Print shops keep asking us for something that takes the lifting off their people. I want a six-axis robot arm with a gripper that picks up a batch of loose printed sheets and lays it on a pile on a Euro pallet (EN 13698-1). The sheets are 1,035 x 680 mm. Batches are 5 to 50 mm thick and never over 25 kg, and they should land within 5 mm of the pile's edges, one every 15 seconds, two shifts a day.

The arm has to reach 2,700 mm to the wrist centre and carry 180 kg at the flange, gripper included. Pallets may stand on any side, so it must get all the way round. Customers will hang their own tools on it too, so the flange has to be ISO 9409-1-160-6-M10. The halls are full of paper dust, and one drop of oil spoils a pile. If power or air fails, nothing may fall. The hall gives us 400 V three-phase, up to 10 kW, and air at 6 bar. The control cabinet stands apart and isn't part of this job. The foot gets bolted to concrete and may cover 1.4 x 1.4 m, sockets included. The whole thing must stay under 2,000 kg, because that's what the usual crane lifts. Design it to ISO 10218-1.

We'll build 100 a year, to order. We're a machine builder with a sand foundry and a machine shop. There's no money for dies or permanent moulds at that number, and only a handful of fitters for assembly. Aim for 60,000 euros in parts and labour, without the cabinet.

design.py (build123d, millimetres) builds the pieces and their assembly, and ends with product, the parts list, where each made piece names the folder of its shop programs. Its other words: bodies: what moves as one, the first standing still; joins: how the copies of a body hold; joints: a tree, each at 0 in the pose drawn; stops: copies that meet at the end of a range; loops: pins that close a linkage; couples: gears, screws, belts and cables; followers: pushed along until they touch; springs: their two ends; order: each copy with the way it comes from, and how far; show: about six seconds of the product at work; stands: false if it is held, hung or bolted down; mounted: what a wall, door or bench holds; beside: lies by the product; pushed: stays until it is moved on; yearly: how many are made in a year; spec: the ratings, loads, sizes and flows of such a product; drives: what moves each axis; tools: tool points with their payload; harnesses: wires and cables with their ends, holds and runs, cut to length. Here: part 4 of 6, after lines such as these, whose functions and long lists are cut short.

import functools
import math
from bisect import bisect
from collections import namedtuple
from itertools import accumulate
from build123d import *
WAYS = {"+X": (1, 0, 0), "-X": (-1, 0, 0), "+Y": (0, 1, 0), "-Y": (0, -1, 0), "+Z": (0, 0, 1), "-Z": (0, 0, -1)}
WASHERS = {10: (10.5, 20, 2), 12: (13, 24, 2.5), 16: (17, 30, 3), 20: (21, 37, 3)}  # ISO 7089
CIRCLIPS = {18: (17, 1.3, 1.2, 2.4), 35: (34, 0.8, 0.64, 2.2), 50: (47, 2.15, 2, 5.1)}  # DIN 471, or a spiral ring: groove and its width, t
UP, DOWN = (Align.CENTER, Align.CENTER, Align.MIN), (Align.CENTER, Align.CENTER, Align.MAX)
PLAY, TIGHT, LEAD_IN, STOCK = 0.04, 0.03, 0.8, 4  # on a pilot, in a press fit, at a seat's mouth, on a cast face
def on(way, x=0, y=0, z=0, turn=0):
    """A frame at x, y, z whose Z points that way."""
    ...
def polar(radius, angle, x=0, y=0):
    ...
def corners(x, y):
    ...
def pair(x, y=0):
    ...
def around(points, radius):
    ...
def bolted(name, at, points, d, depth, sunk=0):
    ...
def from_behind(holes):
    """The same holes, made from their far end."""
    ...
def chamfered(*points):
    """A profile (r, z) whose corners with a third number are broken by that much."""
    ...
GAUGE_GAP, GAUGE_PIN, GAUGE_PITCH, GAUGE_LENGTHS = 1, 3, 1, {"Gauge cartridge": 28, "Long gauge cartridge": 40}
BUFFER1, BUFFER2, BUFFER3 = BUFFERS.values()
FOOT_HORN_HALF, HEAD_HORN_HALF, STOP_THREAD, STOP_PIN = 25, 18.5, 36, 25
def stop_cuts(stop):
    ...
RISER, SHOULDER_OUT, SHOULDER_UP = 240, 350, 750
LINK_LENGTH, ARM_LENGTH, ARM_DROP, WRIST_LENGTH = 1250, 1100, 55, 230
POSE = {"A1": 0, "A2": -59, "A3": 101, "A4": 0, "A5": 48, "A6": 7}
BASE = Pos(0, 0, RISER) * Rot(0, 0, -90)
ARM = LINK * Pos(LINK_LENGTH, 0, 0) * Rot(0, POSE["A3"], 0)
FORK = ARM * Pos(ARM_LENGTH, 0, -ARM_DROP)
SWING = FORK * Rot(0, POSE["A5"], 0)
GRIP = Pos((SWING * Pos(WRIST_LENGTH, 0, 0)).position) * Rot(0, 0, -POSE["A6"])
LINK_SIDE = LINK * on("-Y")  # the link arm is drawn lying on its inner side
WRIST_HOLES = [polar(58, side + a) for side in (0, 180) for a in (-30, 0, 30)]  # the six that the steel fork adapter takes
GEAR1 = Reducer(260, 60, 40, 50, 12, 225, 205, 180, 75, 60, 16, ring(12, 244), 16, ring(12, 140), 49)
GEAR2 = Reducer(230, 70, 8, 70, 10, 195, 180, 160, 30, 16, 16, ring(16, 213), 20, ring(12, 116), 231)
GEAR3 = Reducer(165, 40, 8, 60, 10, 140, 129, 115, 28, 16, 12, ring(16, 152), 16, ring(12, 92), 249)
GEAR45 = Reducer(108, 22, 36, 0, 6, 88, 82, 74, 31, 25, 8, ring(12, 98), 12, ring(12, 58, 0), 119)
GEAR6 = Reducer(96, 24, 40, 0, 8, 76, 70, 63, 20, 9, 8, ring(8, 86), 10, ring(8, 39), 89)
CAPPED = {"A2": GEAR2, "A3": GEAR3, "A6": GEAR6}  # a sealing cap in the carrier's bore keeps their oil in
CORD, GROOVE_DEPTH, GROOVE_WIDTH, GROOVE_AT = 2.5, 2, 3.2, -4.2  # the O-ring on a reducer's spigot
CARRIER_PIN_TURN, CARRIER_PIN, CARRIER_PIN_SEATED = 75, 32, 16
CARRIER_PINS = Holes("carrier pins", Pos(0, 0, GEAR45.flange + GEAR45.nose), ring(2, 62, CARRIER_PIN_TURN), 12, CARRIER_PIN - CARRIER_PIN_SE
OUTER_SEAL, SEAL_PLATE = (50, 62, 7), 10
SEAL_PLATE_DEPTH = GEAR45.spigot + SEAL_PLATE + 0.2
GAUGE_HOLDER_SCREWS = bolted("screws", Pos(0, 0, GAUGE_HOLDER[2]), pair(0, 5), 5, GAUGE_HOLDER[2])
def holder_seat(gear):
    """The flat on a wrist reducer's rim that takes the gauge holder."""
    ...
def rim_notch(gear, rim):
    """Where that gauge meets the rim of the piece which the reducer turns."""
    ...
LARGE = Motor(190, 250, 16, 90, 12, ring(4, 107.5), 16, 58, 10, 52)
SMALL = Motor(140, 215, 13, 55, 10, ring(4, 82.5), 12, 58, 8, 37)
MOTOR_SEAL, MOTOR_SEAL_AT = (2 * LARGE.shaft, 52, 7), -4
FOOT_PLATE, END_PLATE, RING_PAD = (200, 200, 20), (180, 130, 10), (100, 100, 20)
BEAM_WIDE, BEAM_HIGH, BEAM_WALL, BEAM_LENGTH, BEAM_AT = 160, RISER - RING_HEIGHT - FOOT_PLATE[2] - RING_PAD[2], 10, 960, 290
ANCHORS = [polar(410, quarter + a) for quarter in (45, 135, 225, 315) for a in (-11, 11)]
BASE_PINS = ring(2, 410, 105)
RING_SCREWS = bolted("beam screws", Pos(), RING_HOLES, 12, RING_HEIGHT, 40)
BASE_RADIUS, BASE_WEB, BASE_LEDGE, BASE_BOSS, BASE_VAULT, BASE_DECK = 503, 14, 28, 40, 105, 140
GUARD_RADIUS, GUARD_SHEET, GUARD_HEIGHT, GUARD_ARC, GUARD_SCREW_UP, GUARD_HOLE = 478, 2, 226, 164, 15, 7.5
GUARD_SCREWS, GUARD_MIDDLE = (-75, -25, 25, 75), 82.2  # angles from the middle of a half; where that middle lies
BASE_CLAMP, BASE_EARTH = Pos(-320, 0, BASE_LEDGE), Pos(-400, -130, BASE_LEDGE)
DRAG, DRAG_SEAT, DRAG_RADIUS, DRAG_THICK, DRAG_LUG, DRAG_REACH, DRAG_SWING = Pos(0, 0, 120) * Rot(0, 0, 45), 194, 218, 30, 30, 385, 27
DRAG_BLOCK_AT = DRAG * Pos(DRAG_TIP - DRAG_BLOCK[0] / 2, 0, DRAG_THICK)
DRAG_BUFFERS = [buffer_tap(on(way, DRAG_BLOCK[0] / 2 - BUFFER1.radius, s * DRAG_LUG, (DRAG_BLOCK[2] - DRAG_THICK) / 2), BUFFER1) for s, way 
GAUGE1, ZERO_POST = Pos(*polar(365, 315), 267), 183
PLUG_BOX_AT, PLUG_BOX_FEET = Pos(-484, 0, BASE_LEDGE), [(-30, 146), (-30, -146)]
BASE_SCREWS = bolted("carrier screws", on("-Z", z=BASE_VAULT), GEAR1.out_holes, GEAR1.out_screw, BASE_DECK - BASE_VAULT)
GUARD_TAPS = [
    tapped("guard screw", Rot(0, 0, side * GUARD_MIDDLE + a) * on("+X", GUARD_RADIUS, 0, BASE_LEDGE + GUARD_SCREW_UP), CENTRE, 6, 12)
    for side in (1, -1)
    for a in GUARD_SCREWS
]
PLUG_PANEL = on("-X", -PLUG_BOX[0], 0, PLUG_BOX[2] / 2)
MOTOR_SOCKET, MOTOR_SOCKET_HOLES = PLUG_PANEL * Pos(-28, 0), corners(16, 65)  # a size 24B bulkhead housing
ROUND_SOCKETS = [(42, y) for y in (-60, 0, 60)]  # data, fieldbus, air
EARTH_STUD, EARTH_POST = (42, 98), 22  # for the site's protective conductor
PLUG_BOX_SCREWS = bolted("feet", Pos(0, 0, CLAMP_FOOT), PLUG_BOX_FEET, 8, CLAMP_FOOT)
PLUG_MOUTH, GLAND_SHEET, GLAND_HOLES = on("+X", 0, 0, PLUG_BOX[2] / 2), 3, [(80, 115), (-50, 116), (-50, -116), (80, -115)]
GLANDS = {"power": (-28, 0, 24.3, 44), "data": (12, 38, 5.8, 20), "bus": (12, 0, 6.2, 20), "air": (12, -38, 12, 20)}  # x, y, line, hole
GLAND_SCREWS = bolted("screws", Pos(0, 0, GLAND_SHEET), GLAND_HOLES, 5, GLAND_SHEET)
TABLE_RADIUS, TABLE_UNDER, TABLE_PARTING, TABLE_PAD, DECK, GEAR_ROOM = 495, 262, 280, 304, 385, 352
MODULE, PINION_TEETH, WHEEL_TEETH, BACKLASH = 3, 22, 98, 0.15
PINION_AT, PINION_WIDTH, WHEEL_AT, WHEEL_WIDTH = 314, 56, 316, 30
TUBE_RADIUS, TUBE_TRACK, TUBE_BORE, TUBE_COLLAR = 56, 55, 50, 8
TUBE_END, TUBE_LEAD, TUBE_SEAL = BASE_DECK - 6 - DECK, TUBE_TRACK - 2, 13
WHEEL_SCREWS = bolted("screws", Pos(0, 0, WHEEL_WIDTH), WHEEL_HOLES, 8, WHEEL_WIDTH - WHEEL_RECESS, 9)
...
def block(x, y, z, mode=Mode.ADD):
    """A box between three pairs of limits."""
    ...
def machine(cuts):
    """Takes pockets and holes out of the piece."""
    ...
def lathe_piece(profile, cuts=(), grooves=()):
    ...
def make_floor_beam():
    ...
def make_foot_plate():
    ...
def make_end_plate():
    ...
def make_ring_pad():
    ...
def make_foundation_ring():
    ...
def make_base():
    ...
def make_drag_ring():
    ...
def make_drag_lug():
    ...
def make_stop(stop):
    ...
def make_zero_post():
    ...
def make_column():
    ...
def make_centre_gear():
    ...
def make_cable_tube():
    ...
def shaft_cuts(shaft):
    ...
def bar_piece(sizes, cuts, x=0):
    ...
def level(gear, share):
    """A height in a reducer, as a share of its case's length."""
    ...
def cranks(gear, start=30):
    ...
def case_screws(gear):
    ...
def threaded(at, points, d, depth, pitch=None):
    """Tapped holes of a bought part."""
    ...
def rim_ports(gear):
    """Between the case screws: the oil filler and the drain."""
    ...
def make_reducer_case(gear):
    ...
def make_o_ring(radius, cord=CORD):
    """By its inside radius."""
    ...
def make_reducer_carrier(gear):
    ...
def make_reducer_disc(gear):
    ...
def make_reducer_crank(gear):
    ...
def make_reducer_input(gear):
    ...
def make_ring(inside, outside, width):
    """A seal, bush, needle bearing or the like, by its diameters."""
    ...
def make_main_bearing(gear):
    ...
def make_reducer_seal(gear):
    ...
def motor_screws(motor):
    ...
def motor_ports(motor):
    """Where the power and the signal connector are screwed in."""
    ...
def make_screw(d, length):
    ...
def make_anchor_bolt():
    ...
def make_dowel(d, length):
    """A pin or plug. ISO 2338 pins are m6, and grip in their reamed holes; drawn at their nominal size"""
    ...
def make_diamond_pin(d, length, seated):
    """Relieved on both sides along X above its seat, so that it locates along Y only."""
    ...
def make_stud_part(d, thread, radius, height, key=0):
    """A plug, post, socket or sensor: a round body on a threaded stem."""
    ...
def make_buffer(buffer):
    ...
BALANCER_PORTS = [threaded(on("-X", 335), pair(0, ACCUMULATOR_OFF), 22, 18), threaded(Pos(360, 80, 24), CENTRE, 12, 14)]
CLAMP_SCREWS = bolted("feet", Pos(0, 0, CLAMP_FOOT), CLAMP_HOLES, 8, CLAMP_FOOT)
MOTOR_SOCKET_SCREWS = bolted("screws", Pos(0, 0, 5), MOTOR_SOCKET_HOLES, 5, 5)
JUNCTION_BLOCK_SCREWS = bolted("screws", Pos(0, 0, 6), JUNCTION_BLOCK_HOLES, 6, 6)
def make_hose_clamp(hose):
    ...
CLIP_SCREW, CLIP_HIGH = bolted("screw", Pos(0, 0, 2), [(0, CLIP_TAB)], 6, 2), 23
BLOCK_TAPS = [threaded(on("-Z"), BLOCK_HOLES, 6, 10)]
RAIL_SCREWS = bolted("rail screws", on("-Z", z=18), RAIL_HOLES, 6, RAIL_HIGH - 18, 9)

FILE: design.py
SWIVEL_TAPS = [threaded(Pos(), SWIVEL_HOLES, 6, 15)]
SWIVEL_OUT = HANGER_OFF + HANGER[1] / 2 - CLAMP_BODY[1] / 2
SWIVEL_FLANGE_TAPS = [threaded(Pos(0, 0, SWIVEL_OUT), SWIVEL_FLANGE_HOLES, 8, 14)]
JAW_RAM_TAPS = [threaded(JAW_RAM_SCREWS.at * Pos(0, 0, -CLAMP_BODY[0]), JAW_RAM_HOLES, 6, 13)]
JAW_TOP = BATCH + PAD_SHEET + JAW[2]
JAW_PLATE_TAPS = [threaded(on("-Z", z=JAW_TOP), JAW_HOLES, 6, 10)]
CHAIN_SCREWS = bolted("screws", Pos(0, 0, 4), CHAIN_HOLES, 6, 4)
VALVE_SCREWS = bolted("feet", Pos(0, 0, 10), VALVE_HOLES, 6, 10)
VALVE_ROW = range(-90, 91, 30)
VALVE_PORTS, VALVE_INPUTS = [(x, y) for x in VALVE_ROW for y in (-28, -4)], [*[(x, 20) for x in VALVE_ROW], (120, -30)]
VALVE_AIR, VALVE_BUS = on("-Y", 90, -63, 23), on("-Y", 55, -57, 23)


def rail_section(play):
    half = [(11.5 + play, RAIL_HIGH), (11.5 + play, 29 - play), (9 + play, 26.5), (11.5 + play, 24 + play), (11.5 + play, 18 - play)]
    return outline([(z, y) for y, z in half] + [(z, -y) for y, z in half[::-1]])


def make_rail():
    with BuildPart() as rail:
        raised(rail_section(0), on("+X", -RAIL_LENGTH / 2), RAIL_LENGTH)
        machine([RAIL_SCREWS])
    return rail.part


def make_guide_block():
    with BuildPart() as guide:
        block((-42, 42), (-24, 24), (0, 34.5))
        raised(rail_section(PLAY), on("+X", -50), 100, mode=Mode.SUBTRACT)
        machine(BLOCK_TAPS)
    return guide.part


def cylinder_ports(stroke):
    return [on("+X", 26, 0, z) for z in (-9, -stroke - 45)]


def make_air_cylinder(stroke):
    """ISO 6432, bore 25, with its front shoulder at z = 0."""
    with BuildPart() as cylinder:
        turned(chamfered(
            (0, -stroke - 56), (15, -stroke - 56, 1), (15, -stroke - 34), (13.5, -stroke - 34), (13.5, -20), (15, -20), (15, 0), (11, 0), (11, 20, 1),
            (ROD_RADIUS + PLAY, 20), (ROD_RADIUS + PLAY, -15), (12.5, -15), (12.5, -stroke - 35), (0, -stroke - 35),
        ))
        for port in cylinder_ports(stroke):
            rod(6, -13, 0, port)
    return cylinder.part


def make_piston_rod(stroke):
    """With the start of its thread at z = 0."""
    piston = -ROD_OUT - stroke - 15
    return lathe_piece(chamfered((0, piston - 20), (12.5 - PLAY, piston - 20), (12.5 - PLAY, piston), (ROD_RADIUS, piston), (ROD_RADIUS, ROD_THREAD, 0.6), (0, ROD_THREAD)))


SWIVEL_LENGTH, VANE_RADIUS, VANES = 90, 30, (-78, -18)  # two vanes give 29 N m at 6 bar, before friction
# A lug on the shaft turns in a room of the front wall, between two stop pins for the level and the tilted clamp. The case has seats for either hand
SWIVEL_ROOM, SWIVEL_LUG, SWIVEL_STOP, SWIVEL_STOP_AT = (26, -13, -5), ((0, 24), (-4, 4), (-12, -6)), (4, -16, -2), 20
SWIVEL_STOP_TURN = math.degrees(math.asin((SWIVEL_LUG[1][1] + SWIVEL_STOP[0] + PLAY) / SWIVEL_STOP_AT))
SWIVEL_SEATS = {hand: [polar(SWIVEL_STOP_AT, hand * turn) for turn in (BATCH_TILT + SWIVEL_STOP_TURN, -SWIVEL_STOP_TURN)] for hand in (1, -1)}
SWIVEL_PORTS = [on("-Z", x, 20, -SWIVEL_LENGTH - 10) for x in (-12, 12)]
JAW_PORTS = [JAW_RAM_AT * Pos(0, y, JAW_RAM_HALF + 10) for y in (-10, 10)]


def make_swivel_case():
    with BuildPart() as case:
        raised(band(around(corners(34, 34), 6)), on("-Z"), SWIVEL_LENGTH)
        bore(VANE_RADIUS, *VANES)
        bore(10 + PLAY, VANES[1], 0)
        bore(*SWIVEL_ROOM)
        bore(*SWIVEL_STOP, points=SWIVEL_SEATS[1] + SWIVEL_SEATS[-1])
        for port in SWIVEL_PORTS:
            rod(6, -10, 0, port)
        machine(SWIVEL_TAPS)
    return case.part


def make_swivel_flange():
    r, rear, front = VANE_RADIUS - 0.1, VANES[0] + 0.1, VANES[1] - 0.1
    with BuildPart() as flange:
        turned(chamfered((0, rear), (r, rear), (r, front), (10, front), (10, 1), (22, 1), (22, SWIVEL_OUT, 0.5), (0, SWIVEL_OUT)))
        block(*SWIVEL_LUG)
        machine(SWIVEL_FLANGE_TAPS)
    return flange.part


def make_swivel_stop():
    with BuildPart() as stop:
        rod(*SWIVEL_STOP)
    return stop.part


def make_jaw_cylinder():
    with BuildPart() as case:
        with Locations(JAW_RAM_AT):
            Box(66, 80, 2 * JAW_RAM_HALF)
        bore(25, JAW_OPEN - JAW_STROKE, JAW_OPEN + 12, JAW_RAM_AT)
        bore(8 + PLAY, -JAW_RAM_HALF, 0, JAW_RAM_AT)
        bore(5 + PLAY, -JAW_RAM_HALF, JAW_OPEN + 19, JAW_RAM_AT, pair(0, 32))
        for port in JAW_PORTS:
            rod(6, -10, 0, port)
        machine(JAW_RAM_TAPS)
    return case.part


def make_jaw_piston():
    x, _, z = JAW_RAM_AT.position
    with BuildPart() as piston:
        block((x - 20, x + 20), (-38, 38), (JAW_TOP, JAW_TOP + 10))
        rod(8, JAW_TOP + 10 - z, 0, JAW_RAM_AT)
        rod(25 - PLAY, 0, 12, JAW_RAM_AT)
        rod(5, JAW_TOP + 10 - z, 18, JAW_RAM_AT, pair(0, 32))
        machine(JAW_PLATE_TAPS)
    return piston.part


def make_energy_chain(keep):
    """The leg on the wall, or the rest."""
    middle, half, end = CHAIN_RADIUS + CHAIN_THICK / 2, CHAIN_WIDTH / 2, POST_AT + 20
    links = [Pos(x, CHAIN_THICK / 2) for x in range(CHAIN_BEND - 18, HOSE_SLOT + 50, -36)]
    links += [Pos(CHAIN_BEND, middle) * Rot(0, 0, a) * Pos(0, -CHAIN_RADIUS) for a in range(15, 180, 30)]
    links += [Pos(x, middle + CHAIN_RADIUS) for x in range(CHAIN_BEND - 18, end + 10, -36)]
    with BuildPart() as chain:
        for z in (-half, half - 6):
            raised(band(around([(CHAIN_BEND, middle), (-400, middle)], middle)), Pos(0, 0, z), 6)
        raised(band(around([(CHAIN_BEND, middle), (-400, middle)], middle - CHAIN_THICK)), Pos(0, 0, -half), CHAIN_WIDTH, mode=Mode.SUBTRACT)
        block((-500, CHAIN_START - 10), (0, middle), (-half, half), Mode.SUBTRACT)
        block((-500, end), (middle, 2 * middle), (-half, half), Mode.SUBTRACT)
        with Locations(*[link * Pos(0, y) for link in links for y in (2.5 - CHAIN_THICK / 2, CHAIN_THICK / 2 - 2.5)]):
            Box(18, 2.8, CHAIN_WIDTH - 6)
        block((-128, -100), (CHAIN_THICK - 4, CHAIN_THICK - 1), (-4, 4))  # tongue for a cable tie
        block((CHAIN_START - 10, CHAIN_START + 10), (0, 4), (-half, half))
        machine([CHAIN_SCREWS._replace(at=on("+Y", CHAIN_START, 4))])
        add(on("+Y", POST_AT, 2 * CHAIN_RADIUS) * make_chain_end())
        block((-500, CHAIN_BEND), (-1, middle), (-CHAIN_WIDTH, CHAIN_WIDTH), keep)
    return chain.part


def make_chain_end():
    with BuildPart() as link:
        block((-20, 20), (-CHAIN_WIDTH / 2, CHAIN_WIDTH / 2), (0, CHAIN_THICK))
        block((-20, 20), (6 - CHAIN_WIDTH / 2, CHAIN_WIDTH / 2 - 6), (4, CHAIN_THICK), Mode.SUBTRACT)
        block((-36, 36), (-4, 4), (0, 4))  # tongues for cable ties
        machine([CHAIN_SCREWS])
    return link.part


FEED_TAPS = [threaded(HOLDER * HOLDER_SCREWS.at * Pos(0, 0, -HOLDER_SHEET), HOLDER_SCREWS.points, 8, 15)]


def make_feed_rotor():
    return lathe_piece(FEED_PROFILE, FEED_CUTS)


def make_feed_stator():
    levels, pin = (TOP + 2, -2), WRIST_LENGTH - TORQUE_PIN.position.X
    with BuildPart() as stator:
        rod(FEED_RIM, *levels)
        block((70, 184), (70, 96), levels)
        raised(outline([(levels[0], -32), (levels[1], -32), (levels[1], 32), (levels[0], 32)]), HOLDER * Pos(0, 0, -20), 20)
        block((101.5, 116), (-18, 18), (levels[1], pin + 6))
        block((100, 117), (-8.1, 8.1), (pin - 10, pin + 6), Mode.SUBTRACT)
        bore(FEED_CORE + PLAY, TOP, 0)
        machine(FEED_TAPS)
    return stator.part


def make_valve_terminal():
    with BuildPart() as valves:
        block((-160, 160), (-45, 45), (0, 10))
        block((-135, 135), (-45, 45), (10, 36))
        with Locations(*[(x, 0, 36) for x, _ in VALVE_INPUTS]):
            Box(27, 84, 24, align=UP)
        rod(6, 60, 70, points=VALVE_PORTS)
        bore(4, 58, 60, points=VALVE_INPUTS)
        for port in (VALVE_AIR, VALVE_BUS):
            rod(10, -18, 0, port)
        machine([VALVE_SCREWS])
    return valves.part


# ------------------------------------------------------------------ what the robot works on


def make_pallet():
    long, wide, high = PALLET  # EN 13698-1
    rows = [(-wide / 2, 100 - wide / 2), (-72.5, 72.5), (wide / 2 - 100, wide / 2)]
    with BuildPart() as pallet:
        for x in (-long / 2, -72.5, long / 2 - 145):
            block((x, x + 145), (-wide / 2, wide / 2), (100, 122))
            for y in rows:
                block((x, x + 145), y, (22, 100))
        for y in rows:
            block((-long / 2, long / 2), y, (0, 22))
        for y in [(-wide / 2, -255), (-214, -114), rows[1], (114, 214), (255, wide / 2)]:
            block((-long / 2, long / 2), y, (122, high))
    return pallet.part


def make_pile():
    return bar_piece(PILE, [])


def make_batch():
    tips = [clamp_frame(side).position for side in SIDES]
    middle, half = (tips[0] + tips[1]) / 2, (tips[0] - tips[1]).dot(Vector(1, 1, 0).normalized()) / 2
    knee = half - BATCH_LIFT / math.tan(math.radians(BATCH_TILT))
    edge = polar(BATCH, 90 + BATCH_TILT, half, BATCH_LIFT)
    right = [(knee, 0, BATCH_BEND), (half, BATCH_LIFT), edge, (knee - BATCH * math.tan(math.radians(BATCH_TILT / 2)), BATCH, BATCH_BEND - BATCH)]
    with BuildPart() as batch:
        raised(outline(right + [(-x, *rest) for x, *rest in right[::-1]]), Pos(middle.X, middle.Y, PILE_TOP) * Rot(0, 0, 45) * on("-Y", y=800), 1600)
        raised(outline(corners(PILE[0] / 2, PILE[1] / 2)), Pos(*PILE_AT, PILE_TOP), 300, mode=Mode.INTERSECT)
    return batch.part


# ------------------------------------------------------------------ where each copy goes, and in what order

PLACES, BODIES, JOINS = {}, {"base": []}, []


def spot(frame, x=0, y=0, z=0):
    return [round(v, 3) for v in (frame * Pos(x, y, z)).position]


def heading(frame, way="+Z"):
    return [round(v, 6) for v in (frame * Pos(*WAYS.get(way, way))).position - frame.position]


def last(name):
    return f"{name}-{len(PLACES[name])}"


def copy(name, body, at, **joins):
    """Places one more copy of a piece on a body. joins: press=other copy, and the like."""
    PLACES.setdefault(name, []).append(at)
    BODIES.setdefault(body, []).append(last(name))
    JOINS.extend([last(name), other, how] for how, other in joins.items())
    return last(name)


def step(names, frame, way="+Z", travel=60):
    return [{"put": names, "from": heading(frame, way), "travel": travel}]


def put(name, body, at, way="+Z", travel=60, **joins):
    return step([copy(name, body, at, **joins)], at, way, travel)


def first(name, body, at):
    return [{"put": [copy(name, body, at)]}]


def group(name, steps, frame, way="+Z", travel=200):
    return [{"group": name, "steps": steps}, *step(["@" + name], frame, way, travel)]


def screws(size, body, frame, holes, then=None, lift=5):
    """A screw for each hole. then: the rest of the way out, where something stands over them."""
    kind = "Countersunk screw" if holes.sink and not holes.sink[1] else "Screw"
    at = frame * holes.at * Pos(0, 0, -holes.sink[1] if holes.sink else 0)
    names, travel = [copy(f"{kind} {size}", body, at * Pos(x, y)) for x, y in holes.points], int(size.split("x")[1]) + lift
    return [{"put": names, "path": [heading(at, (0, 0, travel)), then]}] if then else step(names, at, travel=travel)


def pin_pair(name, body, frame, points, seated, into):
    """A round pin, and a diamond pin that is relieved toward it."""
    (x, y), (u, v) = points
    places = {"pin": Pos(x, y, -seated), "diamond pin": Pos(u, v, -seated) * Rot(0, 0, math.degrees(math.atan2(v - y, u - x)))}
    return step([copy(f"{name} {kind}", body, frame * at, press=into) for kind, at in places.items()], frame)


def reducer(name, gear, case, carrier, drive):
    """One reducer with its plugs and O-ring. case, carrier, drive: the body and the frame of each."""
    names = [copy(f"{name} reducer case", *case), copy(f"{name} reducer carrier", *carrier), copy(f"{name} reducer input", *drive)]
    names += [copy(f"{name} main bearing", case[0], case[1] * Pos(0, 0, level(gear, share))) for share in (0.15, 0.62)]
    names += [copy(f"{name} cycloid disc", carrier[0], carrier[1] * Pos(0, 0, level(gear, share))) for share in (0.32, 0.47)]
    names += [copy(f"{name} crankshaft", carrier[0], carrier[1] * Pos(x, y)) for x, y in cranks(gear)]
    steps = [{"put": [*names, copy(f"{name} output seal", case[0], case[1] * Pos(0, 0, level(gear, 1) - 8))]}]
    for at in rim_ports(gear):
        steps += put("Reducer plug", case[0], case[1] * at, travel=20)
    if name in CAPPED:
        steps += put(f"{name} end cap", carrier[0], carrier[1] * Pos(0, 0, level(gear, 1) - 1), press=names[1])
    return steps + put(f"{name} O-ring", case[0], case[1] * Pos(0, 0, GROOVE_AT), "-Z")


def motor(kind, body, rotor, at, turn, spin=0):
    """One motor, with its connectors turned that far from facing its rear."""
    size, end = "Large" if kind is LARGE else "Small", kind.length
    inside = [("stator", 28), ("bearing", 4), ("bearing", end - 96), ("brake", end - 78.3), ("resolver", end - 32)] + [("seal", MOTOR_SEAL_AT)] * (kind is LARGE)
    names = [copy(f"{size} motor case", body, at), copy(f"{size} motor rotor", rotor, at * Rot(0, 0, spin)), *[copy(f"{size} motor {part}", body, at * Pos(0, 0, z)) for part, z in inside]]
    return [{"put": names}] + step([copy(f"{size} motor connector", body, at * port.at * Rot(0, 0, turn)) for port in motor_ports(kind)], at, "+X", 20)

def bearing(size, at, outer, inner, way="+Z", travel=60):
    """A ball bearing. outer, inner: the body of each ring, and the copy that it is pressed to, if any."""
    rings = [copy(f"Bearing {size} {name}", body, at, **({"press": seat} if seat else {})) for name, (body, seat) in (("outer", outer), ("inner", inner))]
    return step(rings, at, way, travel)


def key(body, frame, seat, shaft, then=None):
    """The key that a seat is cut for. then: the rest of the way out, where something stands over it."""
    at = frame * seat.at
    names = [copy(seat.name.removesuffix(" seat"), body, at, press=shaft)]
    return [{"put": names, "path": [heading(at, (0, 0, 8)), then]}] if then else step(names, at, travel=12)


def buffers(body, frame, taps, name):
    return [move for tap in taps for move in put(name, body, frame * tap.at, travel=25)]


def end_stop(name, stop, body, frame, casting):
    at, (holes, pin, *taps) = frame * stop.at, stop_cuts(stop)
    steps = put("Stop pin", body, at * Pos(pin.at.position.X, 0, -STOP_PIN), press=casting) + put(name, body, at)
    return steps + screws(f"M20x{stop.high - stop.sunk + STOP_THREAD}", body, at, holes) + buffers(body, at, taps, stop.buffer)


def gauge(name, body, at):
    return put(name, body, at * Pos(0, 0, GAUGE_GAP), travel=GAUGE_LENGTHS[name] + 5)


def oil_plugs(body, frame, ports):
    return [move for port in ports for move in put("Reducer plug", body, frame * port.at * Pos(0, 0, -port.sink[1]), travel=20)]


def held_gauge(body, at, gear, rim):
    """On a wrist reducer's case, over the rim that turns."""
    steps = put("Gauge holder", body, at * holder_seat(gear)) + screws("M5x25", body, at * holder_seat(gear), GAUGE_HOLDER_SCREWS)
    return steps + gauge("Gauge cartridge", body, at * rim_notch(gear, rim))


def washered(size, body, frame, holes):
    """Screws on hardened washers, which spread their preload over the aluminium."""
    d, at = int(size[1:].split("x")[0]), frame * holes.at * Pos(0, 0, -holes.sink[1] if holes.sink else 0)
    washers = step([copy(f"Washer M{d}", body, at * Pos(x, y)) for x, y in holes.points], at)
    return washers + screws(size, body, frame, holes._replace(at=holes.at * Pos(0, 0, WASHERS[d][2])))


def circlips(shaft, name, body):
    steps = []
    for d, face, way in shaft.rings:
        near = min(shaft.start, shaft.end, key=lambda z: abs(z - face))
        at = ALONG_ARM * Pos(0, 0, face + min(way, 0) * CIRCLIPS[d][2])
        steps.append(put(f"Circlip {d}", body, at, "+Z" if near > face else "-Z", abs(near - face) + 10, snap=name))
    return steps


def wheel_on(shaft, name, body, at, way="-Z", travel=60, then=None):
    """A gear, pulley or coupling on its shaft, with its set screw."""
    return put(name, body, at, way, travel, press=shaft) + set_screw(name, body, at, then)


def set_screw(name, body, at, then=None):
    hole, length = SET_SCREWS[name], 5 if name == "Small mitre gear" else 8
    names, out = [copy(f"Set screw M5x{length}", body, at * hole.at * Pos(0, 0, length + 1 - hole.depth))], hole.depth + 3
    return [{"put": names, "path": [heading(at * hole.at, (0, 0, out)), then]}] if then else step(names, at * hole.at, travel=out)


def hose_clamp(name, body, at, size="M8x25", then=None):
    return put(name, body, at, travel=30) + screws(size, body, at, CLAMP_SCREWS, then, 85 if then else 5)


def hub_cap(name, cap, bush):
    """Threaded on the harness, it hangs aside while that is drawn through the open hubs and the link arm's earth wire is screwed on."""
    at, (_, seat, holes, *_) = LINK_SIDE * cap.at, cap_cuts(cap)
    steps = [{"put": [copy(name, "link arm", at)], "path": [heading(at, (0, 0, 15)), heading(at, (0, -20, 0)), heading(at, (0, 0, 100))]}] + screws("M6x20", "link arm", at, holes)
    return steps + put(bush, "link arm", at * seat.at) + screws("M6x25", "link arm", at * seat.at, BUSH_SCREWS)


def cartridge(housing, at, body, turn, mitre, pulley, name="Cross shaft"):
    """A shaft in its shimmed cartridge, with a small mitre gear and a pulley if it has them."""
    shaft_at, shaft = at * Rot(0, 0, turn), f"{name}-{len(PLACES.get(name, [])) + 1}"
    steps = first("Cartridge", housing, at)
    seats = (housing, last("Cartridge")), (body, shaft)
    steps += bearing(6004, at * Pos(0, 0, CARTRIDGE_NOSE), *seats, "-Z") + put(name, body, shaft_at, "-Z", 150)
    steps += bearing(6004, at * Pos(0, 0, OUTER_BEARING), *seats) + put("Wrist shaft seal", housing, at * Pos(0, 0, WRIST_SEAL_AT), press=last("Cartridge"))
    for seat in keyseats(WRIST_KEYS[name]):
        steps += key(body, shaft_at, seat, shaft)
    if mitre:
        steps += wheel_on(shaft, "Small mitre gear", body, shaft_at)
    if pulley:
        steps += wheel_on(shaft, "Wrist pulley", body, shaft_at * on("-Z", z=WRIST_PULLEY_AT + PULLEY_WIDTH))
    steps += put("Cartridge shim", housing, at * Pos(0, 0, FLANGE_SEAT), "-Z", 120)
    return group(body, steps, at, travel=160) + screws("M6x12", housing, at, CARTRIDGE_SCREWS)


def floor_beam_steps(at):
    """MAG fillet welds, leg 7."""
    steps = first("Floor beam", "base", at)
    for turn in (0, 180):
        end = at * Rot(0, 0, turn) * Pos(0, BEAM_LENGTH / 2, -BEAM_HIGH / 2)
        steps += put("Ring pad", "base", at * Rot(0, 0, turn) * Pos(0, BEAM_AT, BEAM_HIGH / 2) * Rot(0, 0, turn / 2), weld=last("Floor beam"))
        steps += put("End plate", "base", end * on("+Y", z=END_PLATE[1] / 2, turn=180), weld=last("Floor beam"))
        steps += put("Foot plate", "base", end * Pos(0, 0, -FOOT_PLATE[2]), "-Z", weld=last("End plate"))
        JOINS.append([last("Foot plate"), last("Floor beam"), "weld"])
    return steps


def foundation_steps():
    beams = {name: floor_beam_steps(BASE * Rot(0, 0, turn) * Pos(BEAM_AT, 0, FOOT_PLATE[2] + BEAM_HIGH / 2 - RISER)) for name, turn in (("front beam", 0), ("rear beam", 180))}
    steps = [*({"group": name, "steps": own} for name, own in beams.items()), {"put": ["@" + name for name in beams]}]
    steps += put("Foundation ring", "base", BASE) + screws("M12x60", "base", BASE, RING_SCREWS)
    return steps + pin_pair("Base", "base", BASE, BASE_PINS, 24, "Foundation ring-1")


def axis_1_steps():
    seat, wheel = BASE * SEAT1, BASE * Pos(0, 0, WHEEL_AT)
    gears = reducer("A1", GEAR1, ("column", seat), ("base", seat), ("centre gear", seat))
    gears += put("Tube seal", "base", BASE * Pos(0, 0, BASE_DECK), "-Z", press="A1 reducer carrier-1")
    gears += put("Centre gear", "centre gear", wheel) + screws("M8x30", "centre gear", wheel, WHEEL_SCREWS)
    # The tube is pressed into the bare column, whose deck lies on a sleeve; the gears and the seal then slide over it.
    steps = first("Column", "column", BASE) + put("Cable tube", "column", BASE * Pos(0, 0, DECK), travel=900, press="Column-1")
    steps += group("axis 1 gears", gears, seat, travel=260) + screws("M16x70", "column", seat, case_screws(GEAR1))
    steps += end_stop("Stop dog", STOP1, "column", BASE, "Column-1")
    foot = first("Base", "base", BASE) + hose_clamp("Trunk clamp", "base", BASE * BASE_CLAMP) + put("Earth stud", "base", BASE * BASE_EARTH)
    drag = first("Drag ring", "drag ring", BASE * DRAG) + put("Drag lug", "drag ring", BASE * DRAG_BLOCK_AT, weld="Drag ring-1")  # MAG all round, 10 deep, ground flush at the sides
    drag += buffers("drag ring", BASE * DRAG_BLOCK_AT, DRAG_BUFFERS, "Base buffer")
    foot += group("drag ring", drag, BASE, travel=150) + put("Zero post", "base", BASE * GAUGE1, press="Base-1")
    steps += group("base", foot, BASE, "-Z", 100) + screws("M16x60", "base", BASE, BASE_SCREWS)
    steps = group("base and column", steps, BASE)
    for x, y in ANCHORS:
        steps.append({"put": [copy("Bolt M24x70", "base", BASE * Pos(x, y, BASE_BOSS))], "path": [[0, 0, 100], heading(BASE, (x, y, 0))]})
    steps += put("Trunk grommet", "column", BASE * Pos(0, 0, DECK + TUBE_COLLAR - 30), press="Cable tube-1")
    drive = motor(LARGE, "column", "rotor 1", BASE * MOTOR1, 90, spin := 180 / PINION_TEETH)
    pinion = BASE * MOTOR1 * Pos(0, 0, PINION_AT - DECK) * Rot(0, 0, spin)
    drive += put("Pinion", "rotor 1", pinion, "-Z", glue=last("Large motor rotor"))  # retaining compound
    drive += put("Pinion washer", "rotor 1", BASE * MOTOR1 * SHAFT_END_TAP.at) + screws("M12x25", "rotor 1", BASE * MOTOR1, PINION_SCREW) + set_screw("Pinion", "rotor 1", pinion)
    steps += group("axis 1 motor", drive, BASE, travel=750) + screws("M12x35", "column", BASE * MOTOR1, motor_screws(LARGE))
    for at in LIFTING_EYES:
        steps += put("Thread plug", "column", BASE * at, travel=20)
    return steps + put("Oil plug", "column", BASE * OIL_PLUG1) + gauge("Long gauge cartridge", "column", BASE * GAUGE1)


def column_fittings_steps():
    box, rack = BASE * PLUG_BOX_AT, BASE * BOARD_BOX_AT
    shell = first("Connector box", "base", box) + put("Motor socket", "base", box * MOTOR_SOCKET) + screws("M5x12", "base", box * MOTOR_SOCKET, MOTOR_SOCKET_SCREWS)
    for name, (x, y) in zip(("Data socket", "Bus socket", "Air inlet"), ROUND_SOCKETS):
        shell += put(name, "base", box * PLUG_PANEL * Pos(x, y))
    steps = group("connector box", shell, box, "-X") + screws("M8x25", "base", box, PLUG_BOX_SCREWS)
    steps += put("Earth stud", "base", box * PLUG_PANEL * Pos(*EARTH_STUD))
    for at in (TRUNK_CLAMP, *RING_CLAMPS):
        steps += hose_clamp("Hose clamp", "column", BASE * at, then=heading(BASE, (at.position.X, at.position.Y, 0)))
    steps += put("Harness post", "column", BASE * MAST) + screws("M8x25", "column", BASE * MAST, MAST_SCREWS)
    for at in MAST_CLAMPS:
        steps += hose_clamp("Trunk clamp", "column", BASE * MAST * at, "M8x20", [0, 0, 400])
    inside = first("Resolver box", "column", rack) + put("Box grommet", "column", rack * Pos(*BOARD_GLAND, -4), "-Z", press="Resolver box-1")
    steps += group("resolver box", inside, rack, "+Y", 250) + screws("M8x25", "column", rack, BOARD_BOX_SCREWS)
    steps += put("Resolver board", "column", rack * BOARD_AT, travel=110)
    return steps + screws("M3x8", "column", rack * BOARD_AT, bolted("board screws", Pos(0, 0, BOARD[2]), BOARD_HOLES, 3, BOARD[2]))


def axis_2_steps():
    seat, tail, eye = BASE * SEAT2, BASE * TAIL_SEAT, LINK_SIDE * EYE_SEAT
    parts = reducer("A2", GEAR2, ("column", seat), ("link arm", LINK_SIDE * Pos(0, 0, -BELL_FACE)), ("rotor 2", seat * Rot(0, 0, 180)))
    steps = group("reducer 2", parts, seat, travel=400) + screws("M16x80", "column", seat, case_screws(GEAR2))
    steps += group("axis 2 motor", motor(LARGE, "column", "rotor 2", BASE * MOTOR2, 180), BASE * MOTOR2, travel=600) + screws("M12x35", "column", BASE * MOTOR2, motor_screws(LARGE))
    steps += end_stop("Shoulder stop", STOP2, "column", BASE, "Column-1")
    steps += put("Link arm", "link arm", LINK_SIDE, travel=450) + washered("M20x60", "link arm", LINK_SIDE, FOOT_SCREWS)
    for body, at, casting in (("column", tail, "Column-1"), ("link arm", eye, "Link arm-1")):
        steps += put("Balancer pin", body, at, travel=90, press=casting) + screws("M10x35", body, at, PIN_SCREWS)
    steps += gauge("Long gauge cartridge", "link arm", LINK_SIDE * GAUGE2) + put("Earth stud", "link arm", LINK_SIDE * LINK_EARTH)
    unit = [{"put": [
        copy("Balancer cylinder", "balancer", BALANCER),
        copy("Balancer rod", "balancer rod", BALANCER * Pos(BALANCER_SPAN.length, 0)),
        copy("Bellows", "balancer", BALANCER * on("+X", BALANCER_BARREL), press="Balancer cylinder-1"),  # held by a hose band
    ]}]
    for name, ports in zip(("Accumulator", "Pressure gauge"), BALANCER_PORTS):
        unit += step([copy(name, "balancer", BALANCER * ports.at * Pos(x, y)) for x, y in ports.points], BALANCER * ports.at, travel=30)
    steps += group("counterbalance", unit, BALANCER)
    for body, at in (("column", tail * Pos(0, 0, PIN_TOP)), ("link arm", eye * Pos(0, 0, PIN_TOP))):
        steps += put("Pin washer", body, at) + screws("M12x30", body, at, PIN_WASHER_SCREW)
    return steps


ALONG_ARM, ACROSS_ARM = ARM * on("+X", z=-ARM_DROP, turn=-90), ARM * on("+Y", turn=180)


def axis_3_steps():
    seat = ARM * SEAT3
    steps = first("Forearm", "forearm", ARM)
    for holes in ARM_CLAMPING:
        steps += step([copy("Blanking plug", "forearm", ARM * holes.at * Pos(x, y, -42 if x < 0 else -18), press="Forearm-1") for x, y in holes.points], ARM * holes.at)
    drive = motor(LARGE, "forearm", "rotor 3", ARM * MOTOR3, -90)
    inner, outer = shaft_cuts(SHAFT3)
    shaft = first("Elbow shaft", "rotor 3", ACROSS_ARM) + key("rotor 3", ACROSS_ARM, outer, "Elbow shaft-1")
    shaft += wheel_on("Elbow shaft-1", "Elbow coupling", "rotor 3", ACROSS_ARM, "+Z")
    drive += group("elbow shaft", shaft, ACROSS_ARM, "-Z", 60)
    steps += group("axis 3 motor", drive, ACROSS_ARM, travel=320) + screws("M12x35", "forearm", ARM * MOTOR3, motor_screws(LARGE))
    steps += put("Elbow shaft seal", "forearm", seat * Pos(0, 0, -18), travel=80, press="Forearm-1")  # over a fitting sleeve
    steps += key("rotor 3", ACROSS_ARM, inner, "Elbow shaft-1")
    parts = reducer("A3", GEAR3, ("forearm", seat), ("link arm", LINK_SIDE * Pos(LINK_LENGTH, 0, BARREL_FACE)), ("rotor 3", seat * Rot(0, 0, 180)))
    steps += group("reducer 3", parts, seat, travel=100) + screws("M12x50", "forearm", seat, case_screws(GEAR3))
    steps += end_stop("Elbow stop", STOP3, "forearm", ARM, "Forearm-1")
    return group("forearm", steps, ARM, "+Y", 200) + washered("M16x60", "link arm", LINK_SIDE, HEAD_SCREWS) + gauge("Gauge cartridge", "link arm", LINK_SIDE * GAUGE3)


def axis_4_steps():
    seat, mitres = ARM * SEAT4, FORK * on("-X", CROSS, turn=90)
    adapter = seat * Pos(0, 0, GEAR45.flange + GEAR45.nose)
    rear_seat, front_seat = shaft_cuts(SHAFT4)
    front_ring, rear_ring = circlips(SHAFT4, "Outer shaft-1", "shaft 4")
    outer = first("Outer shaft", "shaft 4", ALONG_ARM) + front_ring
    outer += bearing(6010, ALONG_ARM * Pos(0, 0, BULKHEAD), ("forearm", "Forearm-1"), ("shaft 4", "Outer shaft-1"), "-Z") + rear_ring
    outer += put("Bearing retainer", "forearm", ARM * RETAINER)  # the bearing is pressed home by its ears
    outer += key("shaft 4", ALONG_ARM, rear_seat, "Outer shaft-1")
    outer += wheel_on("Outer shaft-1", "Outer shaft pulley", "shaft 4", ALONG_ARM * Pos(0, 0, PULLEY4_AT))
    outer += put("Large needle bearing", "shaft 4", ALONG_ARM * Pos(0, 0, BULKHEAD), "-Z", press="Outer shaft-1")
    steps = group("outer shaft", outer, ALONG_ARM, "-Z", 1040) + screws("M5x14", "forearm", ARM * RETAINER, RETAINER_SCREWS)

    floor = seat * Pos(0, 0, -SEAL_PLATE_DEPTH)
    plate = first("Seal plate", "forearm", floor) + put("Outer shaft seal", "forearm", floor * Pos(0, 0, 2), press="Seal plate-1")
    plate += put("Wrist O-ring", "forearm", floor * Pos(0, 0, SEAL_PLATE / 2))
    steps += group("seal plate", plate, seat, travel=120)  # over a fitting sleeve
    steps += key("shaft 4", ALONG_ARM, front_seat, "Outer shaft-1", heading(ARM, (100, 0, 0)))
    gears = reducer("Wrist", GEAR45, ("forearm", seat), ("fork", seat), ("shaft 4", seat * Rot(0, 0, -90)))
    steps += group("reducer 4", gears, seat) + screws("M8x30", "forearm", seat, case_screws(GEAR45))
    steps += put("Outer shaft seal", "fork", adapter * Pos(0, 0, -2 * OUTER_SEAL[2]), press="Wrist reducer carrier-1")

    inner = first("Inner shaft", "shaft 6", ALONG_ARM) + circlips(SHAFT6, "Inner shaft-1", "shaft 6")[0]
    inner += put("Small shim", "shaft 6", mitres * Pos(0, 0, GEAR_BACK), "-Z", 150)
    inner += key("shaft 6", ALONG_ARM, shaft_cuts(SHAFT6)[1], "Inner shaft-1")
    inner += wheel_on("Inner shaft-1", "Small mitre gear", "shaft 6", mitres, travel=150)
    pins = [adapter * Pos(x, y, CARRIER_PIN_SEATED) * Rot(0, 0, CARRIER_PIN_TURN) * Rot(180, 0, 0) for x, y in CARRIER_PINS.points]
    shafts = first("Fork adapter", "fork", adapter) + step([copy("Carrier pin", "fork", at, press="Fork adapter-1") for at in pins], adapter, "-Z")
    shafts += put("Adapter O-ring", "fork", adapter * Pos(0, 0, ADAPTER_RING_AT), travel=100)
    shafts += bearing(6007, adapter * Pos(0, 0, ADAPTER_NOSE - BEARING_6007[2]), ("fork", "Fork adapter-1"), ("shaft 5", "Middle shaft-1"))
    shafts += group("middle shaft", first("Middle shaft", "shaft 5", ALONG_ARM) + circlips(SHAFT5, "Middle shaft-1", "shaft 5")[0], ALONG_ARM, "-Z", 130)
    shafts += put("Middle shaft seal", "fork", adapter * Pos(0, 0, 1), "-Z", 1050, press="Fork adapter-1")
    shafts += put("Large shim", "shaft 5", mitres * Pos(0, 0, HOLLOW_BACK), "-Z") + key("shaft 5", ALONG_ARM, shaft_cuts(SHAFT5)[1], "Middle shaft-1")
    shafts += wheel_on("Middle shaft-1", "Hollow mitre gear", "shaft 5", mitres)
    for z, way in ((SHAFT5.start + NEEDLE_DEPTH - 12, "-Z"), (SHAFT5.end - NEEDLE_DEPTH, "+Z")):
        shafts += put("Small needle bearing", "shaft 5", ALONG_ARM * Pos(0, 0, z), way, NEEDLE_DEPTH + 20, press="Middle shaft-1")
    shafts += put("Inner shaft seal", "shaft 5", ALONG_ARM * Pos(0, 0, SHAFT5.end - 5), press="Middle shaft-1")
    shafts += group("inner shaft", inner, ALONG_ARM, travel=1200)

    right = FORK * on("-Y", CROSS)
    fork = first("Wrist fork", "fork", FORK)
    for holes in LEG_CLAMPING:
        fork += step([copy("Blanking plug", "fork", FORK * holes.at * Pos(x, y, -9), press="Wrist fork-1") for x, y in holes.points], FORK * holes.at)
    fork += cartridge("fork", right, "cross shaft 5", 180 / LARGE_MITRE, False, True)
    gear = copy("Large mitre gear", "cross shaft 5", right * Rot(0, 0, 180 / LARGE_MITRE), press=last("Cross shaft"))
    fork.append({"put": [gear], "path": [heading(FORK, (0, 36, 0)), heading(FORK, (-220, 0, 0))]})
    fork += set_screw("Large mitre gear", "cross shaft 5", PLACES["Large mitre gear"][0])
    fork += cartridge("fork", FORK * on("+Y", CROSS), "cross shaft 6", 180 / SMALL_MITRE, True, True)
    fork += group("wrist shafts", shafts, FORK, "-X", 250) + screws("M8x30", "fork", adapter, ADAPTER_CUTS[0])
    nose = ALONG_ARM * Pos(0, 0, APEX + NOSE_BEARING)
    fork += put("Support ring", "shaft 6", nose * Pos(0, 0, -SUPPORT_RING[2]), travel=280) + bearing(6003, nose, ("fork", "Wrist fork-1"), ("shaft 6", "Inner shaft-1"), travel=280)
    fork += put("End washer", "shaft 6", FORK * NOSE, travel=280) + screws("M5x16", "shaft 6", FORK * NOSE, END_SCREW)
    fork += put("Bearing cap", "fork", FORK * NOSE, travel=280) + screws("M5x16", "fork", FORK * NOSE, NOSE_SCREWS) + oil_plugs("fork", FORK, FORK_PLUGS)
    fork += step([copy("Screw O-ring", "fork", adapter * Pos(x, y, SCREW_RING_SEAT[1] / 2)) for x, y in WRIST_HOLES], adapter, "-Z", 20)
    steps += group("fork", fork, FORK, "+X", 1100) + screws("M12x45", "fork", adapter, ADAPTER_SCREWS)
    for x, y in WRIST_HOLES:
        steps += put("Hole plug", "fork", FORK * on("+X", throat_at(x) - THROAT_WALL / 2 - 5) * Pos(x, y), travel=300, press="Wrist fork-1")
    return steps


def wrist_motor_steps():
    plate, steps = ARM * REAR, []
    for body, shaft, name in (("shaft 5", SHAFT5, "Middle shaft-1"), ("shaft 6", SHAFT6, "Inner shaft-1")):
        steps += key(body, ALONG_ARM, shaft_cuts(shaft)[0], name, heading(ARM, (-80, 0, 0)))
    belts = [put("Arm belt", "forearm", ALONG_ARM * Pos(0, 0, x) * Rot(0, 0, turn), "-Z", 130) for x, turn in ((PULLEY4_AT, -90), (PULLEY5_AT, 90))]
    steps += belts[0] + wheel_on("Middle shaft-1", "Middle shaft pulley", "shaft 5", ALONG_ARM * Pos(0, 0, PULLEY5_AT)) + belts[1]
    steps += wheel_on("Inner shaft-1", "Wrist coupling", "shaft 6", ALONG_ARM)
    steps += pin_pair("Plate", "forearm", plate, PLATE_PINS.points, 14, "Forearm-1")
    lower, upper = (ARM * at for at in MOTOR_SLIDES)
    for body, at, x, slide in (("rotor 4", ARM * MOTOR4, PULLEY4_AT - SLIDE_STEP, lower), ("rotor 5", ARM * MOTOR5, PULLEY5_AT, upper)):
        drive = motor(SMALL, "forearm", body, at, 90)
        pulley = at * Pos(0, 0, ARM_REAR - SLIDE_SHEET - x - PULLEY_WIDTH)
        drive += put("Motor pulley", body, pulley, "-Z", glue=last("Small motor rotor")) + set_screw("Motor pulley", body, pulley)  # retaining compound
        drive += put("Motor slide", "forearm", slide, "-Z", 100) + screws("M10x30", "forearm", at, motor_screws(SMALL))
        if slide is lower:
            drive += put("Foam strip", "forearm", slide * Pos(MOTOR_PLATE[0] / 2 + SLIDE_GAP, 0, 2) * Rot(0, 0, 180), "+X", glue="Motor slide-1")
        steps += group(body, drive, at, travel=150) + washered("M10x40", "forearm", slide, SLIDE_SCREWS)
    middle = first("Motor plate", "forearm", plate) + put("Foam strip", "forearm", upper * Pos(MOTOR_PLATE[0] / 2, 0, 1), "+X", glue="Motor plate-1")
    steps += group("motor plate", middle, plate, travel=280) + screws("M10x35", "forearm", plate, PLATE_SCREWS)
    steps += put("Motor spacer", "forearm", plate * PLATE_TOP, travel=240) + group("axis 6 motor", motor(SMALL, "forearm", "shaft 6", ARM * MOTOR6, 90), plate, travel=240)
    return steps + screws("M10x90", "forearm", ARM * MOTOR6, motor_screws(SMALL))


def axis_5_and_6_steps():
    seat5, seat6, right = SWING * SEAT5, SWING * SEAT6, FORK * on("-Y")
    flange = seat6 * Pos(0, 0, GEAR6.flange + GEAR6.nose) * Rot(0, 0, POSE["A6"])
    swing = first("Swing housing", "swing", SWING) + cartridge("swing", SWING * on("+X"), "input 6", 0, True, False, "Input shaft")
    swing += group("reducer 6", reducer("A6", GEAR6, ("swing", seat6), ("tool", seat6 * Rot(0, 0, POSE["A6"])), ("input 6", seat6)), seat6)
    pinned = first("Tool flange", "tool", flange) + put("Tool pin", "tool", GRIP * TOOL_TURN * Pos(*TOOL_PIN[0], -12), "-Z", press="Tool flange-1")  # on the bench
    swing += screws("M8x30", "swing", seat6, case_screws(GEAR6)) + group("tool flange", pinned, flange) + screws("M10x30", "tool", flange, FLANGE_SCREWS)
    swing += group("reducer 5", reducer("Wrist", GEAR45, ("swing", seat5), ("fork", FORK * SEAT5), ("input 5", FORK * SEAT5)), seat5)
    swing += screws("M8x30", "swing", seat5, case_screws(GEAR45))
    swing += buffers("swing", SWING, WRIST_BUFFERS, "Wrist buffer") + oil_plugs("swing", SWING, SWING_PLUGS)
    swing += put("Swing seal", "swing", SWING * SWING_SEAL.at, press="Swing housing-1")
    swing += bearing(6012, SWING * on("+Y", y=SWING_SIDE - BEARING_6012[2]), ("swing", "Swing housing-1"), ("fork", None))
    JOINS.append(["Bearing 6012 inner-1", "Cartridge-4", "glue"])  # retaining compound
    steps = group("swing", swing, FORK, "+X", 260)
    steps += cartridge("fork", FORK * on("+Y"), "axle 6", POSE["A5"] - 5 * 180 / SMALL_MITRE, True, False)

    stub = first("Pilot bush", "fork", right) + bearing(6004, right * Pos(0, 0, OUTER_BEARING), ("fork", "Pilot bush-1"), ("input 5", "Stub shaft-1"))
    stub += put("Stub shaft", "input 5", right, "-Z", 100) + put("Wrist shaft seal", "fork", right * Pos(0, 0, WRIST_SEAL_AT), press="Pilot bush-1")
    for cut in keyseats(WRIST_KEYS["Stub shaft"]):
        stub += key("input 5", right, cut, "Stub shaft-1")
    steps += group("input 5", stub, right, travel=160) + screws("M6x12", "fork", right, CARTRIDGE_SCREWS)
    steps += washered("M12x35", "fork", FORK, FORK_SCREWS) + gauge("Gauge cartridge", "fork", FORK * GAUGE5)
    for way, cap, body, shaft in zip(LEGS, ("Wrist dome", "Wrist cap"), ("input 5", "axle 6"), ("Stub shaft", "Cross shaft")):
        cover = FORK * on(way) * Pos(0, 0, LEG_OUTER)
        steps += put("Wrist belt", "fork", FORK * on(way, CROSS) * Pos(0, 0, WRIST_PULLEY_AT))
        steps += wheel_on(last(shaft), "Wrist pulley", body, PLACES[shaft][-1] * Pos(0, 0, WRIST_PULLEY_AT), "+Z", then=heading(cover, (0, 0, 80)))
        idler = FORK * on(way) * Pos(*IDLER, BELT_FLOOR)
        steps += step([copy("Idler hub", "fork", idler), copy("Idler roller", f"idler {body[-1]}", idler)], idler) + screws("M10x35", "fork", idler, IDLER_SCREW)
        steps += put("Belt cover", "fork", cover) + screws("M5x12", "fork", cover, COVER_SCREWS)
        steps += put(cap, "fork", cover * COVER_SCREWS.at) + screws("M5x14", "fork", cover * COVER_SCREWS.at, WRIST_CAP_SCREWS)
    return steps + held_gauge("forearm", ARM * SEAT4, GEAR45, ADAPTER_RIM) + held_gauge("swing", seat6, GEAR6, FLANGE_RIM)

def hose_package_steps():
    steps = []
    for at in BRACKETS:
        steps += put("Retractor bracket", "forearm", ARM * at) + screws("M8x20", "forearm", ARM * at, BRACKET_SCREWS)
    collar = ARM * RETRACTOR * on("+X", SLEEVE_ROOM[0])
    unit = [copy("Hose sleeve", "forearm", ARM * RETRACTOR), copy("Hose collar", "collar", collar), copy("Retractor spring", "forearm", collar * Pos(0, 0, COLLAR))]
    steps += step(unit, ARM, travel=150)
    for at in BRACKETS:
        steps += screws("M8x16", "forearm", ARM * at, SHELF_SCREWS)
        clip = ARM * Pos(at.position.X, CLIP_Y, SHELF)
        steps += put("Cable clip", "forearm", clip, "+Y") + screws("M6x8", "forearm", clip, CLIP_SCREW)
    steps += put("Hose clip", "forearm", ARM * REAR_CLIP, "+X") + screws("M6x12", "forearm", ARM * REAR_CLIP, CLIP_SCREW)
    steps += put("Junction plate", "forearm", ARM * JUNCTION, "+Y") + screws("M8x25", "forearm", ARM * JUNCTION, JUNCTION_SCREWS)
    steps += put("Junction block", "forearm", ARM * JUNCTION_BLOCK) + screws("M6x12", "forearm", ARM * JUNCTION_BLOCK, JUNCTION_BLOCK_SCREWS)
    steps += put("Cross bar", "forearm", ARM * FRONT_PAD) + screws("M8x25", "forearm", ARM * FRONT_PAD, CROSS_BAR_SCREWS)
    return steps + hose_clamp("Elbow clamp", "forearm", ARM * FRONT_PAD * ELBOW_CLAMP, "M8x20") + hose_clamp("Tool hose clamp", "forearm", ARM * JUNCTION_CLAMP, "M8x20")


def clamp_steps(side):
    slide, swivel, jaw = (f"{side.name} {part}" for part in ("slide", "swivel", "jaw"))
    inward = on("-Y") if side.hand > 0 else on("+Y", turn=180)
    hanger, clamp = GRIP * hanger_frame(side) * inward, GRIP * clamp_frame(side)
    flange = clamp * Pos(*CLAMP_PIVOT) * inward * Pos(0, 0, -HANGER_OFF - HANGER[1] / 2)
    finger, plate = clamp * Pos(0, 0, -FINGER_SHEET), clamp * Pos(0, 0, BATCH + PAD_SHEET)
    steps = first("Hanger", slide, hanger)
    case = hanger * Pos(0, 0, -HANGER[1] / 2)
    unit = [copy("Swivel actuator", slide, case), copy("Swivel flange", swivel, flange)]
    steps += step(unit + [copy("Swivel stop", slide, case * Pos(x, y)) for x, y in SWIVEL_SEATS[side.hand]], hanger, "-Z")
    steps += screws("M6x25", slide, hanger, HANGER_SCREWS)
    tongs = [{"put": [copy("Jaw cylinder", swivel, clamp), copy("Jaw piston", jaw, clamp)]}]
    tongs += put("Jaw", jaw, plate, "-Z") + screws("M6x16", jaw, plate, JAW_SCREWS)
    tongs += put("Jaw pad", jaw, clamp * Pos(0, 0, BATCH), "-Z", glue=last("Jaw"))
    tongs += put("Clamp body", swivel, clamp, "+X") + screws("M6x25", swivel, clamp, JAW_RAM_SCREWS)
    tongs += put("Finger", swivel, finger, "-Z") + screws("M6x20", swivel, finger, FINGER_SCREWS)
    steps += group(f"{side.name} tongs", tongs, hanger, travel=60)
    return steps + screws("M8x90", swivel, clamp, from_behind(SWIVEL_SCREWS) if side.hand > 0 else SWIVEL_SCREWS)


def slide_steps(side):
    frame, slide = GRIP * side.frame, f"{side.name} slide"
    rail, holder = frame * off_wall(side, RAIL_AT, 0, SLIDE_Z), frame * off_wall(side, RAM_AT, 0, RAM_Z)
    blocks = [frame * off_wall(side, x, 0, SLIDE_Z) for x in BLOCKS]
    post, lug = frame * off_wall(side, POST_AT, RAIL_HIGH + SLIDE_BEAM[1], POST_Z), frame * Pos(LUG_AT, side.hand * SLIDE_Y, SLIDE_TOP)
    ram = frame * on("+X", RAM_AT - RAM_HOLDER[0] / 2, side.hand * SLIDE_Y, RAM_Z)
    beam = first(f"{side.name.capitalize()} beam", slide, frame)
    beam += step([copy("Rail", slide, rail), *[copy("Guide block", "tool", at) for at in blocks]], rail, "-Z") + screws("M6x25", slide, rail, RAIL_SCREWS)
    beam += group(f"{side.name} clamp", clamp_steps(side), frame, "-Z", 60) + screws("M8x60", slide, frame, slide_beam_cuts(side)[0])
    for at in tie_mounts(side):
        beam += put("Tie mount", slide, frame * at, glue=f"{side.name.capitalize()} beam-1")
    steps = group(slide, beam, rail, travel=300)
    for x, at in zip(BLOCKS, blocks):
        steps += screws("M6x20", "tool", at, bolted("wall screws", on("-Z", z=-WALL), BLOCK_HOLES, 6, WALL), heading(frame, (BLOCKS[0] - x, 0, 300)))
    push = first("Cylinder holder", "tool", holder)
    push += step([copy("Slide cylinder", "tool", ram), copy("Slide rod", slide, ram * Pos(0, 0, ROD_OUT))], ram, "-Z", 320)
    push += put("Rod nut", slide, lug * LUG_CUTS[1].at, "-Z") + put("Rod lug", slide, lug, "+X")
    steps += group(f"{side.name} cylinder", push, holder, travel=150)
    steps += screws("M6x25", "tool", holder, bolted("wall screws", on("-Z", z=-WALL), RAM_HOLDER_CUTS[0].points, 6, WALL))
    steps += screws("M6x50", slide, lug, LUG_SCREWS)
    steps += put("Chain post", slide, post) + screws("M6x50", slide, post, POST_SCREWS)
    end, chain = post * POST_CUTS[1].at, frame * Pos(0, 0, CHAIN_Z) * Rot(90 - 90 * side.hand, 0, 0)
    steps += step([copy("Energy chain", "tool", chain), copy("Chain loop", slide, chain)], frame, travel=130)
    return steps + screws("M6x12", slide, end, CHAIN_SCREWS) + screws("M6x12", "tool", frame * off_wall(side, CHAIN_START, 0, CHAIN_Z), CHAIN_SCREWS)


def gripper_steps():
    floor, foot = GRIP * Pos(0, 0, BOTTOM - FLOOR_SHEET), GRIP * Pos(*FOOT_AT, FOOT_DOWN)
    left, right = GRIP * WALLS["left"], GRIP * WALLS["right"]
    steps = first("Bridge", "tool", GRIP) + put("Right wall", "tool", right) + screws("M8x30", "tool", right, WALL_BRIDGE_SCREWS)
    steps += put("Tool pin", "tool", GRIP * TOOL_TURN * Pos(*TOOL_PIN[0], TOP - 12), press="Bridge-1")
    steps += put("Left wall", "tool", left, "-Z") + screws("M8x30", "tool", left, from_behind(WALL_BRIDGE_SCREWS))
    steps += put("Front wall", "tool", GRIP * WALLS["front"]) + put("Back wall", "tool", GRIP * WALLS["back"], "-Z")
    steps += screws("M5x25", "tool", right, WALL_SCREWS) + screws("M5x25", "tool", left, from_behind(WALL_SCREWS))
    tray = first("Box floor", "tool", floor) + put("Valve terminal", "tool", GRIP * VALVES) + screws("M6x16", "tool", GRIP * VALVES, VALVE_SCREWS)
    tray += put("Tie mount", "tool", GRIP * FLOOR_TIE, glue="Box floor-1")
    tray += put("Pile sensor", "tool", floor * Pos(*SENSOR_AT, FLOOR_SHEET), travel=90)
    tray += put("Stirrup", "tool", GRIP * STIRRUP, "-Z") + screws("M6x12", "tool", GRIP * STIRRUP, STIRRUP_SCREWS)
    ram = [copy("Hold-down cylinder", "tool", GRIP * on("-Z", *FOOT_AT, FOOT_RAM, 180)), copy("Hold-down rod", "foot", foot * on("-Z", z=FOOT_HIGH - FOOT_THREAD + ROD_THREAD))]
    tray += step(ram, GRIP, travel=220) + put("Nose nut", "tool", GRIP * STIRRUP * on("-Z"), travel=120)
    tray += put("Rod nut", "foot", foot * Pos(0, 0, FOOT_HIGH), "-Z") + put("Hold-down foot", "foot", foot, "-Z")
    steps += group("box floor", tray, GRIP, "-Z", 400) + screws("M6x16", "tool", floor, from_behind(FLOOR_SCREWS))
    for side in SIDES:
        steps += slide_steps(side)
    mount = put("Washer M10", "swing", SWING * TORQUE_PIN) + put("Screw M10x12", "swing", SWING * TORQUE_PIN * Pos(0, 0, 2))
    mount += step([copy("Feed-through rotor", "tool", GRIP), copy("Feed-through stator", "swing", STATOR)], GRIP, "-Z", 100)
    mount += put("Hose holder", "swing", STATOR * HOLDER) + screws("M8x20", "swing", STATOR * HOLDER, HOLDER_SCREWS)
    mount += hose_clamp("Tool hose clamp", "swing", STATOR * HOLDER * TOOL_CLAMP, "M8x20")
    return mount + group("gripper", steps, GRIP, "-Z", 60) + screws("M10x90", "tool", GRIP, TOOL_SCREWS, [0, 0, -250])


def closing_steps():
    lid, mouth = BASE * BOARD_BOX_AT * Pos(0, 0, BOARD_BOX[2]), BASE * PLUG_BOX_AT * PLUG_MOUTH
    # The gland plate is threaded on the lines before their sockets are wired; the split grommets follow it.
    steps = [{"put": [copy("Gland plate", "base", mouth)], "path": [[0, 0, 35], heading(mouth, (0, 0, 60))]}] + screws("M5x12", "base", mouth, GLAND_SCREWS)
    for name, (x, y, *_) in GLANDS.items():
        steps += put(f"{name.capitalize()} grommet", "base", mouth * Pos(x, y, -GLAND_SHEET), travel=20, press="Gland plate-1")
    steps += hub_cap("Foot cap", FOOT_CAP, "Hose bush") + hub_cap("Head cap", HEAD_CAP, "Elbow bush")
    for side in (1, -1):
        steps += put("Guard", "base", BASE * Rot(0, 0, side * GUARD_MIDDLE) * Pos(0, 0, BASE_LEDGE), "+X", 500)
    for tap in GUARD_TAPS:
        steps += put("Screw M6x12", "base", BASE * tap.at * Pos(0, 0, GUARD_SHEET), travel=20)
    steps += put("Resolver lid", "column", lid, "+Y", 250) + screws("M6x12", "column", lid, LID_SCREWS)
    steps += put("Paper batch", "batch", GRIP, (1, -1, 0), 1500)
    steps += put("Pallet", "base", GRIP * Pos(*PALLET_AT, -GRIP.position.Z), "-Y", 900)
    return steps + put("Paper pile", "base", GRIP * Pos(*PILE_AT, PILE_TOP - PILE[2]), "-Y", 900, rests="Pallet-1")


ORDER = [
    *foundation_steps(), *axis_1_steps(), *column_fittings_steps(), *axis_2_steps(), *axis_3_steps(), *axis_4_steps(),
    *wrist_motor_steps(), *axis_5_and_6_steps(), *hose_package_steps(), *gripper_steps(), *closing_steps(),
]


def copies(name, piece):
    return [place * piece for place in PLACES[name]]


if __name__ == "__main__":
    assembly = Compound(children=[
        *copies("Floor beam", make_floor_beam()),  # Floor beam
        *copies("Ring pad", make_ring_pad()),  # Ring pad
        *copies("End plate", make_end_plate()),  # End plate
        *copies("Foot plate", make_foot_plate()),  # Foot plate
        *copies("Foundation ring", make_foundation_ring()),  # Foundation ring
        *copies("Screw M12x60", make_screw(12, 60)),  # Screw M12x60
        *copies("Base pin", make_dowel(16, 40)),  # Base pin
        *copies("Base diamond pin", make_diamond_pin(16, 40, 24)),  # Base diamond pin
        *copies("A1 reducer case", make_reducer_case(GEAR1)),  # A1 reducer case
        *copies("A1 reducer carrier", make_reducer_carrier(GEAR1)),  # A1 reducer carrier
        *copies("A1 reducer input", make_reducer_input(GEAR1)),  # A1 reducer input
        *copies("A1 main bearing", make_main_bearing(GEAR1)),  # A1 main bearing
        *copies("A1 cycloid disc", make_reducer_disc(GEAR1)),  # A1 cycloid disc
        *copies("A1 crankshaft", make_reducer_crank(GEAR1)),  # A1 crankshaft
        *copies("A1 output seal", make_reducer_seal(GEAR1)),  # A1 output seal
        *copies("Reducer plug", make_stud_part(10, 8, 7, 3, 5)),  # Reducer plug
        *copies("A1 O-ring", make_o_ring(GEAR1.pilot - GROOVE_DEPTH)),  # A1 O-ring
        *copies("Tube seal", make_ring(2 * TUBE_TRACK - 0.6, 2 * GEAR1.bore + 0.4, TUBE_SEAL)),  # Tube seal
        *copies("Centre gear", make_centre_gear()),  # Centre gear
        *copies("Screw M8x30", make_screw(8, 30)),  # Screw M8x30
        *copies("Column", make_column()),  # Column
        *copies("Screw M16x70", make_screw(16, 70)),  # Screw M16x70
        *copies("Stop pin", make_dowel(20, 2 * STOP_PIN)),  # Stop pin
        *copies("Stop dog", make_stop(STOP1)),  # Stop dog
        *copies("Base", make_base()),  # Base
        *copies("Trunk clamp", make_hose_clamp(TRUNK)),  # Trunk clamp
        *copies("Screw M8x25", make_screw(8, 25)),  # Screw M8x25
        *copies("Earth stud", make_stud_part(6, 7, 8, EARTH_POST, 5)),  # Earth stud
        *copies("Buffer", make_buffer(BUFFER3)),  # Buffer
        *copies("Drag ring", make_drag_ring()),  # Drag ring
        *copies("Drag lug", make_drag_lug()),  # Drag lug
        *copies("Base buffer", make_buffer(BUFFER1)),  # Base buffer
        *copies("Zero post", make_zero_post()),  # Zero post
        *copies("Screw M16x60", make_screw(16, 60)),  # Screw M16x60
        *copies("Bolt M24x70", make_anchor_bolt()),  # Bolt M24x70
        *copies("Cable tube", make_cable_tube()),  # Cable tube
        *copies("Trunk grommet", make_ring(70, 2 * TUBE_BORE + 0.6, 30)),  # Trunk grommet
